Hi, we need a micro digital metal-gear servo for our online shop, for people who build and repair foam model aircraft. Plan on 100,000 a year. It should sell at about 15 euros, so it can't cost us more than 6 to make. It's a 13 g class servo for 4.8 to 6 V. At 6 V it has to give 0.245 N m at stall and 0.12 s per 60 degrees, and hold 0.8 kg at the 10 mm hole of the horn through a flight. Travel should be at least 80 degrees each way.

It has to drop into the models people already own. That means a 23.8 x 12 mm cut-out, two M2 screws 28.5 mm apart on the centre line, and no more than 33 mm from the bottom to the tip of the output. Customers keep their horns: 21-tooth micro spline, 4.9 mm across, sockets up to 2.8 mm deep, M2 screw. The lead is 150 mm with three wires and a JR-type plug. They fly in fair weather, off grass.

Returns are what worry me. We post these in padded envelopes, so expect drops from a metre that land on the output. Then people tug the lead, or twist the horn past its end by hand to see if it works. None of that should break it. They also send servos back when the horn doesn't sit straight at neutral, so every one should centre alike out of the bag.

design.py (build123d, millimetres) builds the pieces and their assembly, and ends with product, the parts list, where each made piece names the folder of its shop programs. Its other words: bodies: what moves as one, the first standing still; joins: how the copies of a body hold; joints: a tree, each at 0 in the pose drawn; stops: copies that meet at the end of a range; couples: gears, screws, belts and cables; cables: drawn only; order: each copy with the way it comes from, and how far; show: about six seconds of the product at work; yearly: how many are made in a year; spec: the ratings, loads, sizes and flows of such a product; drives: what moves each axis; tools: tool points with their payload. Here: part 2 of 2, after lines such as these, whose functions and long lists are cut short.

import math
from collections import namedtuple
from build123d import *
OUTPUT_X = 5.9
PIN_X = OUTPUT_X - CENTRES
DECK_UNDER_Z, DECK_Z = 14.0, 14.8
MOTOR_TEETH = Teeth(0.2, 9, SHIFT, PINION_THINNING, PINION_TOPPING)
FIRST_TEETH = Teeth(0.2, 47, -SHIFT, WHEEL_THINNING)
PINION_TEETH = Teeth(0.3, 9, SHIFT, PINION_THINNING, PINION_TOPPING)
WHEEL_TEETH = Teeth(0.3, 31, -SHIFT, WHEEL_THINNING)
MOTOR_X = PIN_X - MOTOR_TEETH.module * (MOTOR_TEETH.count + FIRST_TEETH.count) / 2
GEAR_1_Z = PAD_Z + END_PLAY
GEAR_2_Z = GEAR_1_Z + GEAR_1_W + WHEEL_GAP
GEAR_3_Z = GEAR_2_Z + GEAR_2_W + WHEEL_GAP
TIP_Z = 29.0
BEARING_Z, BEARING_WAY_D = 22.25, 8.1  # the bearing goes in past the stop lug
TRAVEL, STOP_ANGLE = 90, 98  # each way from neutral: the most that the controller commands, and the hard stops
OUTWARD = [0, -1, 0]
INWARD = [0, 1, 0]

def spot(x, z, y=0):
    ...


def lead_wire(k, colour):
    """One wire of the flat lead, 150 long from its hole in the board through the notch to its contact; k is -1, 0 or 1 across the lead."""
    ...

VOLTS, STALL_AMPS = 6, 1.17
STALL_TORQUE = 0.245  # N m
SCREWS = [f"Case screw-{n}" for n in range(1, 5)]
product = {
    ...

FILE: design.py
    "joints": [
        {"name": "output", "type": "hinge", "on": "case", "moves": "output", "at": spot(OUTPUT_X, BEARING_Z), "axis": OUTWARD, "range": [-TRAVEL, TRAVEL]},
        {"name": "gear 3", "type": "hinge", "on": "case", "moves": "gear 3", "at": spot(PIN_X, GEAR_3_Z), "axis": OUTWARD},
        # Gear 2 runs on the output's spindle; its hinge stands on the case, on the same axis
        {"name": "gear 2", "type": "hinge", "on": "case", "moves": "gear 2", "at": spot(OUTPUT_X, GEAR_2_Z), "axis": OUTWARD},
        {"name": "gear 1", "type": "hinge", "on": "case", "moves": "gear 1", "at": spot(PIN_X, GEAR_1_Z), "axis": OUTWARD},
        {"name": "rotor", "type": "hinge", "on": "case", "moves": "rotor", "at": spot(MOTOR_X, DECK_UNDER_Z), "axis": OUTWARD},
    ],
    "stops": [{"joint": "output", "at": end, "between": ["Output shaft-1", "Gear cover-1"]} for end in (-STOP_ANGLE, STOP_ANGLE)],
    "couples": [
        {"follows": "gear 3", "drive": "output", "ratio": -WHEEL_TEETH.count / PINION_TEETH.count, "between": ["Third pinion-1", "Output gear-1"]},
        {"follows": "gear 2", "drive": "gear 3", "ratio": -WHEEL_TEETH.count / PINION_TEETH.count, "between": ["Second pinion-1", "Third gear-1"]},
        {"follows": "gear 1", "drive": "gear 2", "ratio": -WHEEL_TEETH.count / PINION_TEETH.count, "between": ["First gear-1", "Second gear-1"]},
        {"follows": "rotor", "drive": "gear 1", "ratio": -FIRST_TEETH.count / MOTOR_TEETH.count, "between": ["Motor pinion-1", "First gear-1"]},
    ],
    # 1.9 mN m x 213 at 90% a greased mesh gives 0.266 N m. Steady duty is a third of stall; 500 degrees a second is 0.12 s per 60 degrees.
    "drives": [{"joint": "output", "by": ["Motor can-1", "Motor shaft-1"], "rated": round(STALL_TORQUE / 3, 3), "peak": STALL_TORQUE, "speed": 500, "brake": False}],
    "tools": [{"on": "Output shaft-1", "at": spot(OUTPUT_X + 10, TIP_Z), "payload_kg": 0.8}],
    # Supply rail: 4.8 to 6 V from the receiver, 1.17 A at stall, on the red and brown wires (28 AWG, 1.4 A) to the bridge Q1 to Q4 (5 A) and the regulator U2.
    # Logic rail: 3.3 V from U2, 5 mA, for the controller U1 and the potentiometer.
    # Motor: driven both ways, braked or let coast by the bridge, whose halves U1 switches one by one; its two tags are soldered into the board.
    # Potentiometer: its wiper goes to the converter of U1; its three legs are soldered into the board.
    # Command: pulses of 1 to 2 ms on the orange wire, through R1 to U1, whose firmware closes the loop and is no part of this design.
    # There is no holding brake and no stop button: taking the supply away stops the motor.
    "cables": [lead_wire(-1, "#6b3226 plastic"), lead_wire(0, "#d8281e plastic"), lead_wire(1, "#f07c1e plastic")],
    # Grease: 0.05 g of synthetic lithium grease with PTFE, NLGI 1, safe on plastics (friction 0.1 or less), on pin, spindle, bores,
    # thrust faces and all teeth as each gear goes on. It is kept off the potentiometer and the motor.
    "order": [
        {"put": ["Middle case-1"]},
        {"put": ["Deck bush-1"], "from": OUTWARD, "travel": 7},
        {"put": ["Gear pin-1"], "from": OUTWARD, "travel": 7},
        {"group": "motor", "steps": [
            {"put": ["Motor can-1", "Motor shaft-1"]},
            {"put": ["Motor pinion-1"], "from": OUTWARD, "travel": 4}]},
        {"put": ["@motor"], "from": INWARD, "travel": 18},
        {"put": ["Spindle-1"], "from": OUTWARD, "travel": 12},  # greased; pin and spindle now stand ready for the gears
        {"put": ["First gear-1"], "from": OUTWARD, "travel": 12},  # greased
        {"group": "second stage", "steps": [
            {"put": ["Second gear-1"]},
            {"put": ["Second pinion-1"], "from": OUTWARD, "travel": 3}]},
        {"put": ["@second stage"], "from": OUTWARD, "travel": 12},  # greased
        {"group": "third stage", "steps": [
            {"put": ["Third gear-1"]},
            {"put": ["Third pinion-1"], "from": OUTWARD, "travel": 3}]},
        {"put": ["@third stage"], "from": OUTWARD, "travel": 12},  # greased
        {"group": "output stage", "steps": [
            {"put": ["Output gear-1"]},
            {"put": ["Output shaft-1"], "from": OUTWARD, "travel": 4}]},
        {"put": ["@output stage"], "from": OUTWARD, "travel": 10},  # teeth greased; tab over the flat, pressed on with an anvil under the spindle
        {"group": "cover", "steps": [
            {"put": ["Gear cover-1"]},
            {"put": ["Bearing inner ring-1", "Bearing outer ring-1"], "from": INWARD, "travel": 10}]},
        {"put": ["@cover"], "from": OUTWARD, "travel": 15},
        {"put": ["Potentiometer body-1", "Potentiometer rotor-1"], "from": INWARD, "travel": 12},  # at mid-track, over the spindle's flat and up to its boss
        {"put": ["Control board-1"], "from": INWARD, "travel": 5},  # with the lead already soldered on; neutral is then trimmed through its programming pads
        {"put": ["Bottom cover-1"], "from": INWARD, "travel": 9},
        {"put": SCREWS, "from": INWARD, "travel": 22},
        {"put": ["Side label-1"], "from": [0, 0, -1], "travel": 3},
        {"put": ["Side label-2"], "from": [0, 0, 1], "travel": 3},
        {"put": ["Top label-1"], "from": OUTWARD, "travel": 10},
        # The plug is crimped on the lead, and so comes with the board; it is listed last
        {"put": ["Plug housing-1", "Socket contact-1", "Socket contact-2", "Socket contact-3"], "from": [0, 0, 1], "travel": 5},
    ],
    "show": [
        {"move": {"output": 60}, "seconds": 1},
        {"move": {"output": -60}, "seconds": 1.5},
        {"move": {"output": 85}, "seconds": 1.5},
        {"move": {"output": -85}, "seconds": 1.5},
        {"move": {"output": 0}, "seconds": 1},
    ],
    "spec": {
        "grams": 13,
        "volts": VOLTS,
        "watts": round(VOLTS * STALL_AMPS, 1),
        "mates": [["Output shaft-1", "M2"]],
        "loads": [{"joint": "output", "newton_metres": STALL_TORQUE}],
    },
}
